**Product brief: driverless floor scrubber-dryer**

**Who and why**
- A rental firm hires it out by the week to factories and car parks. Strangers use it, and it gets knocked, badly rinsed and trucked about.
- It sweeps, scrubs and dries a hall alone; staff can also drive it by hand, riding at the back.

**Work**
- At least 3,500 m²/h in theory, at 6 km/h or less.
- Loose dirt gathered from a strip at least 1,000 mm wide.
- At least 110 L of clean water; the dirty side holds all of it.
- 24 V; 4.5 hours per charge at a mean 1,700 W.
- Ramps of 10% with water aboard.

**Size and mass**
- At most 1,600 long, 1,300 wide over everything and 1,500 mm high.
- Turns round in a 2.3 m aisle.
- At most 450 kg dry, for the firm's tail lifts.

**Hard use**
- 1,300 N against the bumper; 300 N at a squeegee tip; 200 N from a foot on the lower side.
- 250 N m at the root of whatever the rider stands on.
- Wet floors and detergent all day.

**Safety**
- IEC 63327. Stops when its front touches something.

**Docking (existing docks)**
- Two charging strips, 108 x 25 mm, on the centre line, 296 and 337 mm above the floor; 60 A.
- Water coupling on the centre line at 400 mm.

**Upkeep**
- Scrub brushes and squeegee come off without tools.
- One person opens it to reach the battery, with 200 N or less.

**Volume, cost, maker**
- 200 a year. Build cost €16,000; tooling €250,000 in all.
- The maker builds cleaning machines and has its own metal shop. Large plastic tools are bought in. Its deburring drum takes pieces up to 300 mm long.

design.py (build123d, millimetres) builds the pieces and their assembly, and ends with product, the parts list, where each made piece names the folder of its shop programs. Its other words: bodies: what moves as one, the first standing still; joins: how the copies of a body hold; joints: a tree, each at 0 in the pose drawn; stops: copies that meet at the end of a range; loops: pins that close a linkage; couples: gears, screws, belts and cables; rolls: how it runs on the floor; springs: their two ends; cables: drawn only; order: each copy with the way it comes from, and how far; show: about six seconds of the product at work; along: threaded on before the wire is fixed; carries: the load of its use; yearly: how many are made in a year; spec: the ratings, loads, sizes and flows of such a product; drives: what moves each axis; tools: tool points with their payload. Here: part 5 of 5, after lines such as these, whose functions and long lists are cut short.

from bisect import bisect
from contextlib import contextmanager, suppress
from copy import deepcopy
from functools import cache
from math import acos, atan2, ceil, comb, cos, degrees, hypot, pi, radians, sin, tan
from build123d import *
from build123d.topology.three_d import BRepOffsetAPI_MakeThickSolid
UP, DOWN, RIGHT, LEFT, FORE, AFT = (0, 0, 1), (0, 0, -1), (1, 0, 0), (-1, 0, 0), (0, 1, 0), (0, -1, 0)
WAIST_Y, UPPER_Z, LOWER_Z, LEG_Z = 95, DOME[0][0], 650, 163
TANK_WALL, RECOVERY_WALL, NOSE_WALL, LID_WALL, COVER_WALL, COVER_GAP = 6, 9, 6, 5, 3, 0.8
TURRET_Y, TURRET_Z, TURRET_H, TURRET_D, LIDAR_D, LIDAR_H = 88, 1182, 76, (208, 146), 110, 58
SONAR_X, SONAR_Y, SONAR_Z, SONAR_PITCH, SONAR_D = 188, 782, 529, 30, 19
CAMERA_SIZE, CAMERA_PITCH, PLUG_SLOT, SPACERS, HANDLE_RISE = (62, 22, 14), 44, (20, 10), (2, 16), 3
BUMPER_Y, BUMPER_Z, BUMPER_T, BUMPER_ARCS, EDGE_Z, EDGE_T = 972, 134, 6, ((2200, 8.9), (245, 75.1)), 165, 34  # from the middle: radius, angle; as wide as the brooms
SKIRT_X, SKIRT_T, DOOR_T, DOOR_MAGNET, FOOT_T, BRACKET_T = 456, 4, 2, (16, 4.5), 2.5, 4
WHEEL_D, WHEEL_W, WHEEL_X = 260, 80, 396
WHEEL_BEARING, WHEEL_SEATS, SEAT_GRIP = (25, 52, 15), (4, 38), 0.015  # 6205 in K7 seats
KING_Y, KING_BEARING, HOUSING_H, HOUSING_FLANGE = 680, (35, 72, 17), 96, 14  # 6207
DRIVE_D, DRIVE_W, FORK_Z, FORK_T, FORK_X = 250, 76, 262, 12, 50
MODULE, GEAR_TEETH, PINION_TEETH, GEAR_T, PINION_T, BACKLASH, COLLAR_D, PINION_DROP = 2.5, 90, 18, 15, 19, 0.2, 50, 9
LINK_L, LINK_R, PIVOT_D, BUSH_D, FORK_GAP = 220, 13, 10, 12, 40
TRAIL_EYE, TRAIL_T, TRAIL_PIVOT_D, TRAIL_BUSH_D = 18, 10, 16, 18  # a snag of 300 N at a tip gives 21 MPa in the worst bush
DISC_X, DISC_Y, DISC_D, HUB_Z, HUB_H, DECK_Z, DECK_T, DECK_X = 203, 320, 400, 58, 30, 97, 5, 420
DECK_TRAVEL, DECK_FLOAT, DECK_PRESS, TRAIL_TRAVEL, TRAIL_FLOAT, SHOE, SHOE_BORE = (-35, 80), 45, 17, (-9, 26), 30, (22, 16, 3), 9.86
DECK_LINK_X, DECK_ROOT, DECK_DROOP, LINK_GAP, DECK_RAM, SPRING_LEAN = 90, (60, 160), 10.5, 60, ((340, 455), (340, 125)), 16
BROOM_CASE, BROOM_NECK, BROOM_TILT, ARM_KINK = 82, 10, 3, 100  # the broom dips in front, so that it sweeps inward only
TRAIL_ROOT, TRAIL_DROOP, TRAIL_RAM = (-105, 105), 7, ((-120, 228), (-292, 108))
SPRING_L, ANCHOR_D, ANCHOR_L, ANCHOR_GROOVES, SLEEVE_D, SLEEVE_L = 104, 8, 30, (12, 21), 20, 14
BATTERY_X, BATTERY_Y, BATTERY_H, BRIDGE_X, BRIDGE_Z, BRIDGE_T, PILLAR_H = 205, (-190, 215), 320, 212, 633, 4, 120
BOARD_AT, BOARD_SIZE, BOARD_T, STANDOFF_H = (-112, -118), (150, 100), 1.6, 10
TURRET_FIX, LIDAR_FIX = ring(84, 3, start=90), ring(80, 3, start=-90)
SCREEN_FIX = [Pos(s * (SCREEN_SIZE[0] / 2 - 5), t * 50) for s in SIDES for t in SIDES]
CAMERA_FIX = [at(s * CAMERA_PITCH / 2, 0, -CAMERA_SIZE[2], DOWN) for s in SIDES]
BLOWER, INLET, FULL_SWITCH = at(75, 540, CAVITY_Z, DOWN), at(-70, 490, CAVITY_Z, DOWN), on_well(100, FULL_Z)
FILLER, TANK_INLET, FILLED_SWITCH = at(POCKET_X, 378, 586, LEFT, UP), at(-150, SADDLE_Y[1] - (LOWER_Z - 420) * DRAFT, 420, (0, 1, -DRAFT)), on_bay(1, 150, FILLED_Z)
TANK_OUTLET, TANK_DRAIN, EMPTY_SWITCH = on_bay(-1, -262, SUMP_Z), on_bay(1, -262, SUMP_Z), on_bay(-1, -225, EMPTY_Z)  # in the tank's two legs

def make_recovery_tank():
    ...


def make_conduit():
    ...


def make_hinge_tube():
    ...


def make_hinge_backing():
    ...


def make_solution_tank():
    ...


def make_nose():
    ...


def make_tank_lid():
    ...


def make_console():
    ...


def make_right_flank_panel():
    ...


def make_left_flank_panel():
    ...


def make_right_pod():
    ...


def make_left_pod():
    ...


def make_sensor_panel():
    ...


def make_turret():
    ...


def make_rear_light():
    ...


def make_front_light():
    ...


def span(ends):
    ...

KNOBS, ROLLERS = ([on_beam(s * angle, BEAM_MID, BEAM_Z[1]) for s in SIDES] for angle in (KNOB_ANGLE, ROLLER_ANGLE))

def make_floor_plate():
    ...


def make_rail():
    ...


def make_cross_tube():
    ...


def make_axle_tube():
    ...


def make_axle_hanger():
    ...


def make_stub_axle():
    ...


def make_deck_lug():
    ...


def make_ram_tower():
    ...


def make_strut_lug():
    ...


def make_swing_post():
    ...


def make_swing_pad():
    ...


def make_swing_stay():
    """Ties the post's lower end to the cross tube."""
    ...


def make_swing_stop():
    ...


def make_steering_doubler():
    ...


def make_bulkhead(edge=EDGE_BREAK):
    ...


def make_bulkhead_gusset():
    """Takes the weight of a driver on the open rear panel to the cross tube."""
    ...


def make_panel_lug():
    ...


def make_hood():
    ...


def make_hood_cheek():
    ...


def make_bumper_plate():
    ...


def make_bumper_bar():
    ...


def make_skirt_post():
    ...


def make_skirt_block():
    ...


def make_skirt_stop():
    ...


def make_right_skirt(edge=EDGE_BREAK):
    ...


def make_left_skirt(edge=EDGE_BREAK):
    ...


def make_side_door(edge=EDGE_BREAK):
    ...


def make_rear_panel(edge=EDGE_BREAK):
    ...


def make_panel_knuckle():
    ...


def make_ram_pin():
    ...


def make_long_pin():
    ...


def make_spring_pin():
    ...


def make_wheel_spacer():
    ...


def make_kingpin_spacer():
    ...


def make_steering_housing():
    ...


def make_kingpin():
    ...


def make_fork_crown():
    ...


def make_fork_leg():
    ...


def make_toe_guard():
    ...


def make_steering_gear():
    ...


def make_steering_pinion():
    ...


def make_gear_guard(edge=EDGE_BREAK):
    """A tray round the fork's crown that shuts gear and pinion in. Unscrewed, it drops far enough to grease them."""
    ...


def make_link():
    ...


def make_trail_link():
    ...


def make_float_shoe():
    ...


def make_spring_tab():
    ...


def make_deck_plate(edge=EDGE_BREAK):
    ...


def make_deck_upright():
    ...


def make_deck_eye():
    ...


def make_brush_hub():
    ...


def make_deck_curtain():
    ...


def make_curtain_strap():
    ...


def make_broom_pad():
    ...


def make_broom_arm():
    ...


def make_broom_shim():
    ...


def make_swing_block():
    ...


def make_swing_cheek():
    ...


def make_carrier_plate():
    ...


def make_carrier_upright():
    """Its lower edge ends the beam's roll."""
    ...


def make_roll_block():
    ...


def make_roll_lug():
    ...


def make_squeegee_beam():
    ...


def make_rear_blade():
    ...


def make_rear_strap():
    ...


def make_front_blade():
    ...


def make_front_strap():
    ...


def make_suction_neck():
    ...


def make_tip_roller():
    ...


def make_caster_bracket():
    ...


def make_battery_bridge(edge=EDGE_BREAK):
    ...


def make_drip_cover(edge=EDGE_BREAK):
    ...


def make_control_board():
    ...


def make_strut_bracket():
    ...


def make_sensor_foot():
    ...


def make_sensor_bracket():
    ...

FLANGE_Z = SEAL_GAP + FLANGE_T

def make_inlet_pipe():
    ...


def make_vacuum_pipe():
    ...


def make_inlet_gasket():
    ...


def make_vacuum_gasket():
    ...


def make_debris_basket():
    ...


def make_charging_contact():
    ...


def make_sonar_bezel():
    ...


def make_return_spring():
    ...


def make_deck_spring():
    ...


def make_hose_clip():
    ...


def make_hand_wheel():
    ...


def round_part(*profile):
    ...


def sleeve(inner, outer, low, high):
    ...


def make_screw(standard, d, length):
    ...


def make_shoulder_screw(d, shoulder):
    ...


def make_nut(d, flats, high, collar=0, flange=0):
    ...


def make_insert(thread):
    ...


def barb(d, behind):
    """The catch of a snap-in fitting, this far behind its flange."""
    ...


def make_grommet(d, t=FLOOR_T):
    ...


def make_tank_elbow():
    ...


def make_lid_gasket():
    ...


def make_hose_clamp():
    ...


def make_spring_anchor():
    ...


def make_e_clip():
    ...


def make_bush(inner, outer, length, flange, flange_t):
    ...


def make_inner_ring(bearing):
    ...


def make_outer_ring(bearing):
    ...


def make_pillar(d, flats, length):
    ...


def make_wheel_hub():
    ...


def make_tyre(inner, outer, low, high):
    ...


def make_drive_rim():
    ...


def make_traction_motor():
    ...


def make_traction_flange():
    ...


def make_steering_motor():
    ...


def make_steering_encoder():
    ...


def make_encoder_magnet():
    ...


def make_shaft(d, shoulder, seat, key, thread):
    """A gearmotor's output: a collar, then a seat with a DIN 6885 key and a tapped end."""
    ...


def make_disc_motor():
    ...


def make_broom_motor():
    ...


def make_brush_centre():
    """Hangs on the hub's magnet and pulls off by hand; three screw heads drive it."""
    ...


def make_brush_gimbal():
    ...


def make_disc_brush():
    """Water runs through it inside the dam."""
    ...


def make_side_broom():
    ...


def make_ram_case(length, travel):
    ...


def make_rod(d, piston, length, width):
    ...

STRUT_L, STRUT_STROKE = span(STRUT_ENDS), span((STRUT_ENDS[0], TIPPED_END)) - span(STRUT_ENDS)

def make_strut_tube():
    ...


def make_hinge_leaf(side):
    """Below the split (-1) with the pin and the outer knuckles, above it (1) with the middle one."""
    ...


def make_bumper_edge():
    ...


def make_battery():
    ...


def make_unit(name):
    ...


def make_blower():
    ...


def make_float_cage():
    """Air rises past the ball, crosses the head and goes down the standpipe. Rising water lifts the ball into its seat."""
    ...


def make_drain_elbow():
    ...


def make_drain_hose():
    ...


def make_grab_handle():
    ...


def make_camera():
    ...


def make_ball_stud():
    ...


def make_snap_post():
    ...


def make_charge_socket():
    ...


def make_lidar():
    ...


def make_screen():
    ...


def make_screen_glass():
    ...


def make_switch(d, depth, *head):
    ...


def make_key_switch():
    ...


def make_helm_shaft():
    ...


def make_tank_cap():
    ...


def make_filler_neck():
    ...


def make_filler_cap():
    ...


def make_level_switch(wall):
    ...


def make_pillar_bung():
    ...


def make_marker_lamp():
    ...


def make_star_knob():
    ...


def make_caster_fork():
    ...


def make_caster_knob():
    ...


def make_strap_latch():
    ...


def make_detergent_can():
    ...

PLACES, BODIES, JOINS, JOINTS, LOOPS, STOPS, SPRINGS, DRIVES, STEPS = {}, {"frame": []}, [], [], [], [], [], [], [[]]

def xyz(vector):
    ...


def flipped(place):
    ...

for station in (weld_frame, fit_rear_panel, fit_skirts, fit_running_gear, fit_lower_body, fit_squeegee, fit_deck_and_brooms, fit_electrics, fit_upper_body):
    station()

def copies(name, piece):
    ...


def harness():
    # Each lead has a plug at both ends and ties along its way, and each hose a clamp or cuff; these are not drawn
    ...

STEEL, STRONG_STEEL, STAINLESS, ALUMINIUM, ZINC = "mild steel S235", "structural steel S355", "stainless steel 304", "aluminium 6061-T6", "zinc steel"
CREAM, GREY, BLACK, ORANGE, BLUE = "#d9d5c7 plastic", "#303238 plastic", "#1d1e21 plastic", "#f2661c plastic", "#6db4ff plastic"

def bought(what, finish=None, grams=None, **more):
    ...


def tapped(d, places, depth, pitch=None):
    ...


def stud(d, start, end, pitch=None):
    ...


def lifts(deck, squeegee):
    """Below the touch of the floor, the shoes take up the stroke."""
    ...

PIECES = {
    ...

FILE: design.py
    "Battery": bought("LiFePO4 battery pack 25.6 V 375 Ah with isolator, BMS protection and thermistors, steel case", "#26282c paint", 85000),
    "Charge socket": bought("touch-proof charging socket 24 V 80 A, two poles", BLACK, 90),
    "Board standoff": bought("hexagon spacer M3 x 10, male and female", "brass", 2, threads=stud(3, 0, -6) + tapped(3, [Pos(0, 0, STANDOFF_H)], 8)),
    "Screw M3x8": bought("ISO4762 M3x8", STAINLESS),
    "Cover pillar": bought("hexagon spacer M4 x 120, male and female", ZINC, 46, threads=stud(4, 0, -6) + tapped(4, [Pos(0, 0, PILLAR_H)], 8)),
    "Button screw M6x10": bought("ISO7380 M6x10", STAINLESS),
    "Console spacer": bought("nylon spacer 4.4 x 8 x 16", "white plastic", 1),
    "Pillar bung": bought("tapered rubber bung 42", "black rubber", 30, material="rubber EPDM"),
    "Handle spacer": bought("nylon spacer 6.4 x 18 x 3", "white plastic", 0.8),
    "Console washer": bought("nylon spacer 4.4 x 8 x 2", "white plastic", 0.2),
    "Screw M6x25": bought("ISO4762 M6x25", STAINLESS),
    "Blower": bought("three-stage bypass vacuum blower 24 V 560 W, 1600 mm of water, with inlet seal", ALUMINIUM, 3200),
    "Float cage": bought("float shut-off with ball and foam filter, taper socket 47", "white plastic", 60, material="PP"),
    "Float ball": bought("float shut-off with ball and foam filter, taper socket 47", "white plastic", 6),
    "Tank cap": bought("screw cap with push-in sealing neck, 50 mm", BLACK, 60, material="PP"),
    "Drain elbow": bought("spin-weld tank elbow 40", BLACK, 60, material="HDPE"),
    "Clip sleeve": bought("spacer sleeve 6.2 x 9 x 3", STAINLESS, 0.8),
    "Drain hose": bought("ribbed drain hose 40 x 52 with pinch cuff and cap", "#23262e rubber", 550, material="TPE"),
    "Hose clamp": bought("worm-drive hose clip 32 to 50", STAINLESS, 20),
    "Grab handle": bought("bridge handle, M6 through holes", "chrome", 180),
    "Depth camera": bought("stereo depth camera, USB 5 V 2 W", BLACK, 45, threads=tapped(3, CAMERA_FIX, 7)),
    "Clinch nut M4": bought("CLINCH M4"),
    "Tapping screw 4.2x16": bought("TAPPING 4.2x16", STAINLESS),
    "Speaker": bought("waterproof speaker 40 mm 3 W", BLACK, 25),
    "Ball stud": bought("ball stud 6 with self-tapping thread 4.2", STAINLESS, 3, threads=stud(4.2, 0, -12, -1.4)),
    "Snap post": bought("nylon snap post 72 long, M4 stud, for a 6 mm ball", BLACK, 6, material="PA6", threads=stud(4, 0, -10)),
    "Marker lamp": bought("push-in LED marker lamp 24 V 0.5 W", "white plastic", 12),
    "Lidar": bought("16-line 3D lidar 24 V 10 W, Ethernet", ALUMINIUM, 780, threads=tapped(4, map(flipped, LIDAR_FIX), 9)),
    "Lidar window": bought("16-line 3D lidar 24 V 10 W, Ethernet", "#14688f plastic", 70),
    "Touchscreen": bought("10 inch panel touchscreen 24 V 8 W, IP65", BLACK, 800, threads=tapped(3, map(flipped, SCREEN_FIX), 5.5)),
    "Screen glass": bought("10 inch panel touchscreen 24 V 8 W, IP65", "#a9d6d6 plastic", 90),
    "Stop button": bought("emergency stop button 22 mm, twist release, 2 NC 24 V", "#d8262c plastic", 60, threads=stud(22, 0, -14, 1)),
    "Key switch": bought("key switch 22 mm 24 V with key", ORANGE, 55, threads=stud(22, 0, -14, 1)),
    "Push button": bought("push button 22 mm 24 V", STAINLESS, 35, threads=stud(22, 0, -14, 1)),
    "Toggle switch": bought("toggle switch 12 mm 24 V with boot", BLACK, 25, threads=stud(12, 0, -14, 1)),
    "Helm encoder": bought("steering wheel encoder 24 V, bush 22, shaft 10 with flat", CREAM, 110, threads=stud(22, 0, -14, 1)),
    "Helm shaft": bought("steering wheel encoder 24 V, bush 22, shaft 10 with flat", STAINLESS, 25, threads=tapped(4, [Pos(0, 0, 28)], 10)),
    "Ring nut M22": bought("panel nut M22 x 1", BLACK, 3, threads=tapped(22, [Pos(0, 0, 4)], 4, 1)),
    "Ring nut M12": bought("panel nut M12 x 1", ZINC, 2, threads=tapped(12, [Pos(0, 0, 3)], 3, 1)),
    "Spinner knob": bought("spinner knob 34 with self-tapping stud 5", "chrome", 40, threads=stud(5, 0, -10, -2)),
    "Rear light": bought("flexible LED light bar 24 V 5 W, 470 long, adhesive back", BLUE, 110),
    "Cable holder": bought("screw-on cable holder M4", "white plastic", 2, threads=tapped(4, [Pos(0, 0, 6)], 6)),
    "Button screw M4x30": bought("ISO7380 M4x30", STAINLESS),
    "Lower hinge leaf": bought("die-cast hinge 84 x 64, offset, 4 x M6", "#9a9a96 paint", 190),
    "Upper hinge leaf": bought("die-cast hinge 84 x 64, offset, 4 x M6", "#9a9a96 paint", 170),
    "Screw M6x65": bought("ISO4762 M6x65", STAINLESS),
    "Lid gasket": bought("push-on edge seal for 9 mm with EPDM foam pad, ring 250", "black rubber", 70, material="foam"),
}

if __name__ == "__main__":
    assembly = Compound(children=[
        *copies("Floor plate", make_floor_plate()),  # Floor plate
        *copies("Swing post", make_swing_post()),  # Swing post
        *copies("Rail", make_rail()),  # Rail
        *copies("Cross tube", make_cross_tube()),  # Cross tube
        *copies("Axle tube", make_axle_tube()),  # Axle tube
        *copies("Axle hanger", make_axle_hanger()),  # Axle hanger
        *copies("Stub axle", make_stub_axle()),  # Stub axle
        *copies("Swing pad", make_swing_pad()),  # Swing pad
        *copies("Swing stop", make_swing_stop()),  # Swing stop
        *copies("Steering doubler", make_steering_doubler()),  # Steering doubler
        *copies("Weld nut M8", make_nut(8, 13, 8, flange=22.5)),  # Weld nut M8
        *copies("Deck lug", make_deck_lug()),  # Deck lug
        *copies("Ram tower", make_ram_tower()),  # Ram tower
        *copies("Strut lug", make_strut_lug()),  # Strut lug
        *copies("Broom pad", make_broom_pad()),  # Broom pad
        *copies("Bumper plate", make_bumper_plate()),  # Bumper plate
        *copies("Bumper bar", make_bumper_bar()),  # Bumper bar
        *copies("Bulkhead", make_bulkhead()),  # Bulkhead
        *copies("Bulkhead gusset", make_bulkhead_gusset()),  # Bulkhead gusset
        *copies("Panel lug", make_panel_lug()),  # Panel lug
        *copies("Hood", make_hood()),  # Hood
        *copies("Hood cheek", make_hood_cheek()),  # Hood cheek
        *copies("Rear panel", make_rear_panel()),  # Rear panel
        *copies("Panel knuckle", make_panel_knuckle()),  # Panel knuckle
        *copies("Pot magnet", sleeve(6, 40, 0, 8)),  # Pot magnet
        *copies("Wide washer M6", sleeve(6.4, 18, 0, 1.6)),  # Wide washer M6
        *copies("Button screw M6x12", make_screw("ISO7380", 6, 12)),  # Button screw M6x12
        *copies("Long pin", make_long_pin()),  # Long pin
        *copies("E-clip", make_e_clip()),  # E-clip
        *copies("Grommet", make_grommet(32)),  # Grommet
        *copies("Hose grommet", make_grommet(70)),  # Hose grommet
        *copies("Wheel hub", make_wheel_hub()),  # Wheel hub
        *copies("Rear tyre", make_tyre(222, WHEEL_D, 0, WHEEL_W)),  # Rear tyre
        *copies("Inner ring 6205", make_inner_ring(WHEEL_BEARING)),  # Inner ring 6205
        *copies("Outer ring 6205", make_outer_ring(WHEEL_BEARING)),  # Outer ring 6205
        *copies("Wheel spacer", make_wheel_spacer()),  # Wheel spacer
        *copies("End washer 16", sleeve(16.5, 33, 0, 4)),  # End washer 16
        *copies("Lock nut M16", make_nut(16, 24, 15, 19.1, 34.5)),  # Lock nut M16
        *copies("Hub cap", round_part((47, 66), (52, 66), *barb(52, -71), (52, 76), (66, 76), (64, 81, 2), (0, 83), (0, 79), (47, 79))),  # Hub cap
        *copies("Steering housing", make_steering_housing()),  # Steering housing
        *copies("Inner ring 6207", make_inner_ring(KING_BEARING)),  # Inner ring 6207
        *copies("Outer ring 6207", make_outer_ring(KING_BEARING)),  # Outer ring 6207
        *copies("Kingpin spacer", make_kingpin_spacer()),  # Kingpin spacer
        *copies("Screw M8x25", make_screw("ISO4762", 8, 25)),  # Screw M8x25
        *copies("Steering motor", make_steering_motor()),  # Steering motor
        *copies("Steering shaft", make_shaft(14, PINION_DROP, PINION_T, 5, 5)),  # Steering shaft
        *copies("Screw M6x16", make_screw("ISO4762", 6, 16)),  # Screw M6x16
        *copies("Steering pinion", make_steering_pinion()),  # Steering pinion
        *copies("End washer 5", sleeve(5.5, 22, 0, 2)),  # End washer 5
        *copies("Screw M5x16", make_screw("ISO4762", 5, 16)),  # Screw M5x16
        *copies("Fork crown", make_fork_crown()),  # Fork crown
        *copies("Kingpin", make_kingpin()),  # Kingpin
        *copies("Fork leg", make_fork_leg()),  # Fork leg
        *copies("Toe guard", make_toe_guard()),  # Toe guard
        *copies("Gear guard", make_gear_guard()),  # Gear guard
        *copies("Steering gear", make_steering_gear()),  # Steering gear
        *copies("Traction motor", make_traction_motor()),  # Traction motor
        *copies("Traction flange", make_traction_flange()),  # Traction flange
        *copies("Screw M10x25", make_screw("ISO4762", 10, 25)),  # Screw M10x25
        *copies("Drive rim", make_drive_rim()),  # Drive rim
        *copies("Drive tyre", make_tyre(196, DRIVE_D, -FORK_X - FORK_T - DRIVE_W / 2, DRIVE_W / 2 - FORK_X - FORK_T)),  # Drive tyre
        *copies("Screw M8x20", make_screw("ISO4762", 8, 20)),  # Screw M8x20
        *copies("End washer 12", sleeve(12.5, 45, 0, 5)),  # End washer 12
        *copies("Screw M12x30", make_screw("ISO4762", 12, 30)),  # Screw M12x30
        *copies("Encoder magnet", make_encoder_magnet()),  # Encoder magnet
        *copies("Steering encoder", make_steering_encoder()),  # Steering encoder
        *copies("Screw M4x12", make_screw("ISO4762", 4, 12)),  # Screw M4x12
        *copies("Button screw M6x8", make_screw("ISO7380", 6, 8)),  # Button screw M6x8
        *copies("Solution tank", make_solution_tank()),  # Solution tank
        *copies("Insert M8", make_insert(8)),  # Insert M8
        *copies("Insert M6", make_insert(6)),  # Insert M6
        *copies("Insert M4", make_insert(4)),  # Insert M4
        *copies("Hinge tube", make_hinge_tube()),  # Hinge tube
        *copies("Tank nipple", round_part((10, -12), (22, -12), *barb(22, TANK_WALL + 0.3), (22, 0), (32, 0), (32, 4), (14, 4), (13, 22), (10, 22))),  # Tank nipple
        *copies("Level switch", make_level_switch(TANK_WALL)),  # Level switch
        *copies("Full switch", make_level_switch(RECOVERY_WALL)),  # Full switch
        *copies("Filler neck", make_filler_neck()),  # Filler neck
        *copies("Filler cap", make_filler_cap()),  # Filler cap
        *copies("Body pad", round_part((0, -14), (6, -14), (6, 0), (30, 0), (30, UPPER_Z - LOWER_Z), (0, UPPER_Z - LOWER_Z))),  # Body pad
        *copies("Tank elbow", make_tank_elbow()),  # Tank elbow
        *copies("Drain plug", round_part((0, -12), (22, -12), *barb(22, TANK_WALL + 0.3), (22, 0), (32, 0), (32, 4), (20, 4), (20, 16, 2), (0, 16))),  # Drain plug

        *copies("Nose", make_nose()),  # Nose
        *copies("Sonar", round_part((0, -20), (SONAR_D, -20), *barb(SONAR_D, NOSE_WALL + 0.6), (SONAR_D, 0), (25, 0), (24, 2.5), (17, 2.5), (16, 1), (0, 1))),  # Sonar
        *copies("Sonar bezel", make_sonar_bezel()),  # Sonar bezel
        *copies("Blanking plug", round_part((0, -10), (8, -10), *barb(8, NOSE_WALL + 0.4), (8, 0), (15, 0), (11, 2.5), (0, 3))),  # Blanking plug
        *copies("Water port", round_part((12, -90), (24, -90), (26, -84), *barb(26, NOSE_WALL + 0.4), (26, 0), (42, 0), (40, 4), (22, 4), (12, -6))),  # Water port
        *copies("Front light", make_front_light()),  # Front light
        *copies("Body switch", round_part((0, -35), (16, -35), *barb(16, NOSE_WALL + 0.4), (16, 0), (24, 0), (24, 1.5), (8, 1.5), (8, UPPER_Z - LOWER_Z), (0, UPPER_Z - LOWER_Z))),  # Body switch
        *copies("Charging contact", make_charging_contact()),  # Charging contact
        *copies("Contact stud", round_part((0, -28), (6, -28), (6, -1.5), (8.5, -1.5), (8.5, 0), (0, 0))),  # Contact stud
        *copies("Brass nut M6", make_nut(6, 10, 5.2)),  # Brass nut M6
        *copies("Cable lug", sleeve(6.4, 14, 0, 1.5)),  # Cable lug
        *copies("Cable gland", round_part((8, -14), (20, -14), (22, -12), *barb(22, NOSE_WALL + 0.4), (22, 0), (28, 0), (26, 3), (8, 3))),  # Cable gland
        *copies("Screw M6x20", make_screw("ISO4762", 6, 20)),  # Screw M6x20
        *copies("Bumper edge", make_bumper_edge()),  # Bumper edge
        *copies("Detergent can", make_detergent_can()),  # Detergent can
        *copies("Side door", make_side_door()),  # Side door
        *copies("Door magnet", round_part((0, -8), (4, -8), (4, 0), (DOOR_MAGNET[0], 0), DOOR_MAGNET, (0, DOOR_MAGNET[1]))),  # Door magnet
        *copies("Button screw M4x12", make_screw("ISO7380", 4, 12)),  # Button screw M4x12
        *copies("Swing block", make_swing_block()),  # Swing block
        *copies("Swing cheek", make_swing_cheek()),  # Swing cheek
        *copies("Swing bush", make_bush(20.04, 23, 20, 30, 1.5)),  # Swing bush
        *copies("Spring anchor", make_spring_anchor()),  # Spring anchor
        *copies("Swing stay", make_swing_stay()),  # Swing stay
        *copies("Return spring", make_return_spring()),  # Return spring
        *copies("Carrier plate", make_carrier_plate()),  # Carrier plate
        *copies("Carrier upright", make_carrier_upright()),  # Carrier upright
        *copies("Link", make_link()),  # Link
        *copies("Roll lug", make_roll_lug()),  # Roll lug
        *copies("Roll block", make_roll_block()),  # Roll block
        *copies("Trail link", make_trail_link()),  # Trail link
        *copies("Pivot bush", make_bush(10.04, BUSH_D, 8.8, 18, 1)),  # Pivot bush
        *copies("Trail bush", make_bush(TRAIL_PIVOT_D + 0.04, TRAIL_BUSH_D, TRAIL_T + 0.8, 24, 1)),  # Trail bush
        *copies("Shoulder screw 10x10", make_shoulder_screw(PIVOT_D, 10)),  # Shoulder screw 10x10
        *copies("Shoulder screw 16x12", make_shoulder_screw(TRAIL_PIVOT_D, 12)),  # Shoulder screw 16x12
        *copies("Shoulder screw 16x80", make_shoulder_screw(TRAIL_PIVOT_D, 80)),  # Shoulder screw 16x80
        *copies("Thin nut M12", make_nut(12, 18, 6)),  # Thin nut M12
        *copies("Squeegee actuator", make_ram_case(165, TRAIL_TRAVEL)),  # Squeegee actuator
        *copies("Squeegee rod", make_rod(20, 157 + TRAIL_TRAVEL[0], span(TRAIL_RAM), FORK_GAP - 1)),  # Squeegee rod
        *copies("Ram pin", make_ram_pin()),  # Ram pin
        *copies("Float shoe", make_float_shoe()),  # Float shoe
        *copies("Squeegee beam", make_squeegee_beam()),  # Squeegee beam
        *copies("Rear blade", make_rear_blade()),  # Rear blade
        *copies("Rear strap", make_rear_strap()),  # Rear strap
        *copies("Front blade", make_front_blade()),  # Front blade
        *copies("Front strap", make_front_strap()),  # Front strap
        *copies("Button screw M5x16", make_screw("ISO7380", 5, 16)),  # Button screw M5x16
        *copies("Strap latch", make_strap_latch()),  # Strap latch
        *copies("Blade peg", round_part((0, -12), (4, -12), (5, -11.5), (5, 0), (0, 0))),  # Blade peg
        *copies("Suction neck", make_suction_neck()),  # Suction neck
        *copies("Caster bracket", make_caster_bracket()),  # Caster bracket
        *copies("Washer M10", sleeve(10.5, 20, 0, 2)),  # Washer M10
        *copies("Caster stem", round_part((0, -12), (12, -12), (12, -4), (32, -4), (32, 0), (10, 0), (10, 25), (0, 25))),  # Caster stem
        *copies("Caster fork", make_caster_fork()),  # Caster fork
        *copies("Caster wheel", round_part((8.1, -10), (50, -10, 5), (50, 10, 5), (8.1, 10))),  # Caster wheel
        *copies("Caster knob", make_caster_knob()),  # Caster knob
        *copies("Tip roller", make_tip_roller()),  # Tip roller
        *copies("Shoulder screw 10x30", make_shoulder_screw(PIVOT_D, 30)),  # Shoulder screw 10x30
        *copies("Star knob", make_star_knob()),  # Star knob
        *copies("Spring sleeve", sleeve(10.2, SLEEVE_D, 0, SLEEVE_L - 0.5)),  # Spring sleeve
        *copies("Spring tab", make_spring_tab()),  # Spring tab
        *copies("Spring pin", make_spring_pin()),  # Spring pin
        *copies("Spring spacer", sleeve(6.4, 16, 0, SLEEVE_L)),  # Spring spacer
        *copies("Deck plate", make_deck_plate()),  # Deck plate
        *copies("Deck eye", make_deck_eye()),  # Deck eye
        *copies("Deck upright", make_deck_upright()),  # Deck upright
        *copies("Nozzle", round_part((5, -10), (12, -10), *barb(12, DECK_T + 0.2), (12, 0), (18, 0), (18, 4), (9, 4), (8, 24), (5, 24))),  # Nozzle
        *copies("Deck curtain", make_deck_curtain()),  # Deck curtain
        *copies("Curtain strap", make_curtain_strap()),  # Curtain strap
        *copies("Button screw M5x12", make_screw("ISO7380", 5, 12)),  # Button screw M5x12
        *copies("Deck actuator", make_ram_case(225, DECK_TRAVEL)),  # Deck actuator
        *copies("Deck rod", make_rod(20, 217 + DECK_TRAVEL[0], span(DECK_RAM), FORK_GAP - 1)),  # Deck rod
        *copies("Disc motor", make_disc_motor()),  # Disc motor
        *copies("Disc shaft", make_shaft(20, DECK_Z - HUB_Z - HUB_H, HUB_H, 6, 8)),  # Disc shaft
        *copies("Lock nut M8", make_nut(8, 13, 6.8, 9.2)),  # Lock nut M8
        *copies("Brush hub", make_brush_hub()),  # Brush hub
        *copies("Brush magnet", round_part((8.5, 0), (50, 0), (50, 10), (22, 10), (22, 1.5), (8.5, 1.5))),  # Brush magnet
        *copies("Screw M8x12", make_screw("ISO4762", 8, 12)),  # Screw M8x12
        *copies("Brush centre", make_brush_centre()),  # Brush centre
        *copies("Brush gimbal", make_brush_gimbal()),  # Brush gimbal
        *copies("Disc brush", make_disc_brush()),  # Disc brush
        *copies("Deck spring", make_deck_spring()),  # Deck spring
        *copies("Broom arm", make_broom_arm()),  # Broom arm
        *copies("Broom motor", make_broom_motor()),  # Broom motor
        *copies("Broom shaft", make_shaft(20, BROOM_NECK, HUB_H, 6, 8)),  # Broom shaft
        *copies("End washer 8", sleeve(8.5, 32, 0, 3)),  # End washer 8
        *copies("Side broom", make_side_broom()),  # Side broom
        *copies("Broom shim", make_broom_shim()),  # Broom shim
        *copies("Screw M8x40", make_screw("ISO4762", 8, 40)),  # Screw M8x40
        *copies("Thrust washer", sleeve(12.2, 24, 0, 0.95)),  # Thrust washer
        *copies("Left skirt", make_left_skirt()),  # Left skirt
        *copies("Right skirt", make_right_skirt()),  # Right skirt
        *copies("Skirt stop", make_skirt_stop()),  # Skirt stop
        *copies("Skirt block", make_skirt_block()),  # Skirt block
        *copies("Skirt post", make_skirt_post()),  # Skirt post
        *copies("Charge contactor", make_unit("Charge contactor")),  # Charge contactor
        *copies("Router", make_unit("Router")),  # Router
        *copies("Strainer", make_unit("Strainer")),  # Strainer
        *copies("Water pump", make_unit("Water pump")),  # Water pump
        *copies("Dosing pump", make_unit("Dosing pump")),  # Dosing pump
        *copies("Water valve", make_unit("Water valve")),  # Water valve
        *copies("Screw M4x8", make_screw("ISO4762", 4, 8)),  # Screw M4x8
        *copies("Gas spring", make_strut_tube()),  # Gas spring
        *copies("Gas spring rod", make_rod(9, STRUT_L - 40 - STRUT_STROKE, STRUT_L, 9.6)),  # Gas spring rod
        *copies("Battery", make_battery()),  # Battery
        *copies("Charge socket", make_charge_socket()),  # Charge socket
        *copies("Battery bridge", make_battery_bridge()),  # Battery bridge
        *copies("Traction driver", make_unit("Traction driver")),  # Traction driver
        *copies("Brush driver", make_unit("Brush driver")),  # Brush driver
        *copies("Steering driver", make_unit("Steering driver")),  # Steering driver
        *copies("Computer", make_unit("Computer")),  # Computer
        *copies("Converter", make_unit("Converter")),  # Converter
        *copies("Contactor", make_unit("Contactor")),  # Contactor
        *copies("Precharge relay", make_unit("Precharge relay")),  # Precharge relay
        *copies("Main fuse", make_unit("Main fuse")),  # Main fuse
        *copies("Safety relay", make_unit("Safety relay")),  # Safety relay
        *copies("Fuse box", make_unit("Fuse box")),  # Fuse box
        *copies("Inertial unit", make_unit("Inertial unit")),  # Inertial unit
        *copies("Board standoff", make_pillar(3, 5.5, STANDOFF_H)),  # Board standoff
        *copies("Control board", make_control_board()),  # Control board
        *copies("Screw M3x8", make_screw("ISO4762", 3, 8)),  # Screw M3x8
        *copies("Cover pillar", make_pillar(4, 8, PILLAR_H)),  # Cover pillar
        *copies("Button screw M6x10", make_screw("ISO7380", 6, 10)),  # Button screw M6x10
        *copies("Drip cover", make_drip_cover()),  # Drip cover
        *copies("Recovery tank", make_recovery_tank()),  # Recovery tank
        *copies("Conduit", make_conduit()),  # Conduit
        *copies("Console spacer", sleeve(4.4, 8, 0, SPACERS[1])),  # Console spacer
        *copies("Pillar bung", make_pillar_bung()),  # Pillar bung
        *copies("Handle spacer", sleeve(6.4, 18, 0, HANDLE_RISE)),  # Handle spacer
        *copies("Console washer", sleeve(4.4, 8, 0, SPACERS[0])),  # Console washer
        *copies("Inlet gasket", make_inlet_gasket()),  # Inlet gasket
        *copies("Inlet pipe", make_inlet_pipe()),  # Inlet pipe
        *copies("Vacuum gasket", make_vacuum_gasket()),  # Vacuum gasket
        *copies("Vacuum pipe", make_vacuum_pipe()),  # Vacuum pipe
        *copies("Screw M6x25", make_screw("ISO4762", 6, 25)),  # Screw M6x25
        *copies("Blower", make_blower()),  # Blower
        *copies("Float cage", make_float_cage()),  # Float cage
        *copies("Float ball", round_part((0, -21), (42, -21, 20.9), (42, 21, 20.9), (0, 21))),  # Float ball
        *copies("Debris basket", make_debris_basket()),  # Debris basket
        *copies("Junction box", make_unit("Junction box")),  # Junction box
        *copies("Tank cap", make_tank_cap()),  # Tank cap
        *copies("Drain elbow", make_drain_elbow()),  # Drain elbow
        *copies("Hose clip", make_hose_clip()),  # Hose clip
        *copies("Clip sleeve", sleeve(6.2, 9, 0, 3)),  # Clip sleeve
        *copies("Drain hose", make_drain_hose()),  # Drain hose
        *copies("Hose clamp", make_hose_clamp()),  # Hose clamp
        *copies("Grab handle", make_grab_handle()),  # Grab handle
        *copies("Sensor panel", make_sensor_panel()),  # Sensor panel
        *copies("Depth camera", make_camera()),  # Depth camera
        *copies("Sensor foot", make_sensor_foot()),  # Sensor foot
        *copies("Clinch nut M4", round_part((4, -0.9), (5.4, -0.9), (5.4, 0), (7.9, 0), (7.9, 2), (4, 2))),  # Clinch nut M4
        *copies("Tapping screw 4.2x16", make_screw("TAPPING", 4.2, 16)),  # Tapping screw 4.2x16
        *copies("Speaker", round_part((0, 0), (40, 0), (40, 3), (24, 6), (24, 12), (0, 12))),  # Speaker
        *copies("Ball stud", make_ball_stud()),  # Ball stud
        *copies("Snap post", make_snap_post()),  # Snap post
        *copies("Sensor bracket", make_sensor_bracket()),  # Sensor bracket
        *copies("Small grommet", make_grommet(20, BRACKET_T)),  # Small grommet
        *copies("Left flank panel", make_left_flank_panel()),  # Left flank panel
        *copies("Left pod", make_left_pod()),  # Left pod
        *copies("Marker lamp", make_marker_lamp()),  # Marker lamp
        *copies("Right flank panel", make_right_flank_panel()),  # Right flank panel
        *copies("Right pod", make_right_pod()),  # Right pod
        *copies("Console", make_console()),  # Console
        *copies("Turret", make_turret()),  # Turret
        *copies("Lidar", make_lidar()),  # Lidar
        *copies("Lidar window", sleeve(LIDAR_D - 10, LIDAR_D - 1, 5, 45)),  # Lidar window
        *copies("Touchscreen", make_screen()),  # Touchscreen
        *copies("Screen glass", make_screen_glass()),  # Screen glass
        *copies("Stop button", make_switch(22, 45, (44, 0.5), (44, 2), (26, 2), (26, 13), (42, 14), (42, 22, 4), (0, 25))),  # Stop button
        *copies("Key switch", make_key_switch()),  # Key switch
        *copies("Push button", make_switch(22, 35, (26, 3), (18, 3), (18, 5, 1), (0, 5))),  # Push button
        *copies("Toggle switch", make_switch(12, 30, (18, 4), (12, 5), (10, 14), (5, 16), (7, 30, 2), (0, 30))),  # Toggle switch
        *copies("Helm encoder", make_switch(22, 40, (40, 0.4), (36, 7), (10.1, 7), (10.1, -12), (0, -12))),  # Helm encoder
        *copies("Helm shaft", make_helm_shaft()),  # Helm shaft
        *copies("Ring nut M22", make_nut(22, 26, 4)),  # Ring nut M22
        *copies("Ring nut M12", make_nut(12, 15, 3)),  # Ring nut M12
        *copies("Hand wheel", make_hand_wheel()),  # Hand wheel
        *copies("Spinner knob", round_part((0, -10), (5, -10), (5, 0), (16, 0), (12, 14), (34, 20, 3), (34, 32, 7), (0, 33))),  # Spinner knob
        *copies("Rear light", make_rear_light()),  # Rear light
        *copies("Cable holder", round_part((4, 0), (12, 0), (12, 6), (4, 6))),  # Cable holder
        *copies("Button screw M4x30", make_screw("ISO7380", 4, 30)),  # Button screw M4x30
        *copies("Strut bracket", make_strut_bracket()),  # Strut bracket
        *copies("Lower hinge leaf", make_hinge_leaf(-1)),  # Lower hinge leaf
        *copies("Upper hinge leaf", make_hinge_leaf(1)),  # Upper hinge leaf
        *copies("Screw M6x65", make_screw("ISO4762", 6, 65)),  # Screw M6x65
        *copies("Hinge backing", make_hinge_backing()),  # Hinge backing
        *copies("Lid gasket", make_lid_gasket()),  # Lid gasket
        *copies("Tank lid", make_tank_lid()),  # Tank lid
    ])

product = {
    "name": "Driverless floor scrubber-dryer",
    "yearly": 200,
    "pieces": PIECES,
    "bodies": BODIES,
    "joins": JOINS,
    "joints": JOINTS,
    "stops": STOPS,
    "loops": LOOPS,
    "couples": [{"follows": "pinion", "drive": "steering", "ratio": -GEAR_TEETH / PINION_TEETH, "between": ["Steering pinion-1", "Steering gear-1"]}],
    "springs": SPRINGS,
    "drives": DRIVES,
    "rolls": {"along": list(FORE), "wheels": [["traction", "Drive tyre-1"], ["left wheel", "Rear tyre-1"], ["right wheel", "Rear tyre-2"]], "driven_by": "traction"},
    # Rails. Battery 25.6 V behind its BMS and a 175 A fuse, 35 mm2; every return ends on the fuse box's minus bar.
    #   Drive rail, 24 V, behind the contactor: 62 A in usual work, 140 A uphill at full brush load.
    #     traction driver, fuse 60 A, 16 mm2: wheel drive 40 A, with its brake and encoder, 12 mm cable
    #     steering driver, fuse 15 A, 2.5 mm2: servo 10 A, 8 mm cable; absolute encoder, 4 mm cable
    #     brush driver, fuse 125 A, 25 mm2: two disc motors and the blower, 28 A each, 10 mm; two brooms 4 A and two actuators 3 A, 6 mm
    #   Charge line, 60 A, fuse 80 A, 16 mm2: the nose contacts are dead until the computer closes the charge contactor at the dock.
    #     The socket behind the rear panel lies on the live bar, behind its own 80 A fuse: a charger there wakes a flat battery.
    #   Logic rail, 24 V 8 A, from the isolated converter, fuse 15 A, ahead of the contactor; the key closes its remote-on input, on the battery side:
    #     computer: lidar, four cameras, screen, speaker, hand wheel, toggle, full switch, rear light and marker lamps,
    #       through the 12 mm loom and the junction box; filled switch, 4 mm; router by Ethernet; drivers, board and inertial unit by CAN.
    #       Within 1.5 m of what lidar, cameras or sonars see, it slows to 0.25 m/s, from which the brake stops it within the safety edge's give.
    #     control board, 5 V on board: water pump 1.7 A, dosing pump, valve, front light; reads the sonars and the empty switch, 4 mm
    #     safety relay, two channels (yellow): stop button and body switch take the torque off all three drivers and drop the contactor,
    #       either of which sets the brake, and tell the board to shut the valve. The bumper edge stops the drives and then bars only forward travel.
    #       The push button resets: if the mirror contact shows the contactor open, the precharge relay fills the drivers, and the contactor closes.
    "cables": harness(),
    "order": STEPS[0],
    "show": [
        {"move": lifts(DECK_TRAVEL[1], TRAIL_TRAVEL[1]), "seconds": 0.7},
        {"move": lifts(0, 0), "seconds": 0.7},
        {"move": lifts(-DECK_PRESS, TRAIL_TRAVEL[0]), "seconds": 0.3},
        {"move": {"traction": 300, "left disc": -1440, "right disc": 1440, "left broom": -720, "right broom": 720}, "seconds": 2.2, "steady": True},
        {"move": {"steering": 60, "swing": 5, "hand wheel": 180, "left disc": -2160, "right disc": 2160, "left broom": -1080, "right broom": 1080}, "seconds": 1.1},
        {"move": {**lifts(0, 0), "steering": 0, "swing": 0, "tip": 45}, "seconds": 1.2},
        {"move": {"tip": 0}, "seconds": 0.8},
    ],
    "tools": [{"on": "Recovery tank-1", "at": [0, 305, 785], "payload_kg": 170}],  # the water it carries, at its centre
    "carries": [{"on": ["Solution tank-1"], "newtons": 1400}, {"on": ["Recovery tank-1"], "newtons": 1700}],  # water: one tank fills as the other empties
    "spec": {
        "grams": 425000,
        "volts": 24, "watts": 1700, "run_hours": 4.5, "size": [None, 1430, 1316],
        "loads": [  # the drive's peak push at the bumper, a snag at the squeegee's tip, a foot on a skirt, a driver on the open rear panel
            {"on": "Bumper bar-1", "newtons": 1300, "way": list(AFT), "at": [0, BUMPER_Y, EDGE_Z]},
            {"on": "Squeegee beam-1", "newtons": 300, "way": list(AFT), "at": xyz(ROLLERS[1].position)},
            {"on": "Right skirt-1", "newtons": 200, "way": list(LEFT), "at": [SKIRT_X + SKIRT_T, DISC_Y, 30]},
            {"joint": "rear panel", "newton_metres": 250},
        ],
        "flows": [
            {"of": "water", "bar": 0.04, "in": xyz(TANK_INLET.position), "out": xyz(TANK_OUTLET.position), "bore": 8},
            {"of": "air", "bar": 0.16, "in": xyz((INLET * Pos(0, 0, 40)).position), "out": xyz((BLOWER * Pos(0, 94, FLANGE_Z + 80)).position), "bore": 20},
        ],
    },
}
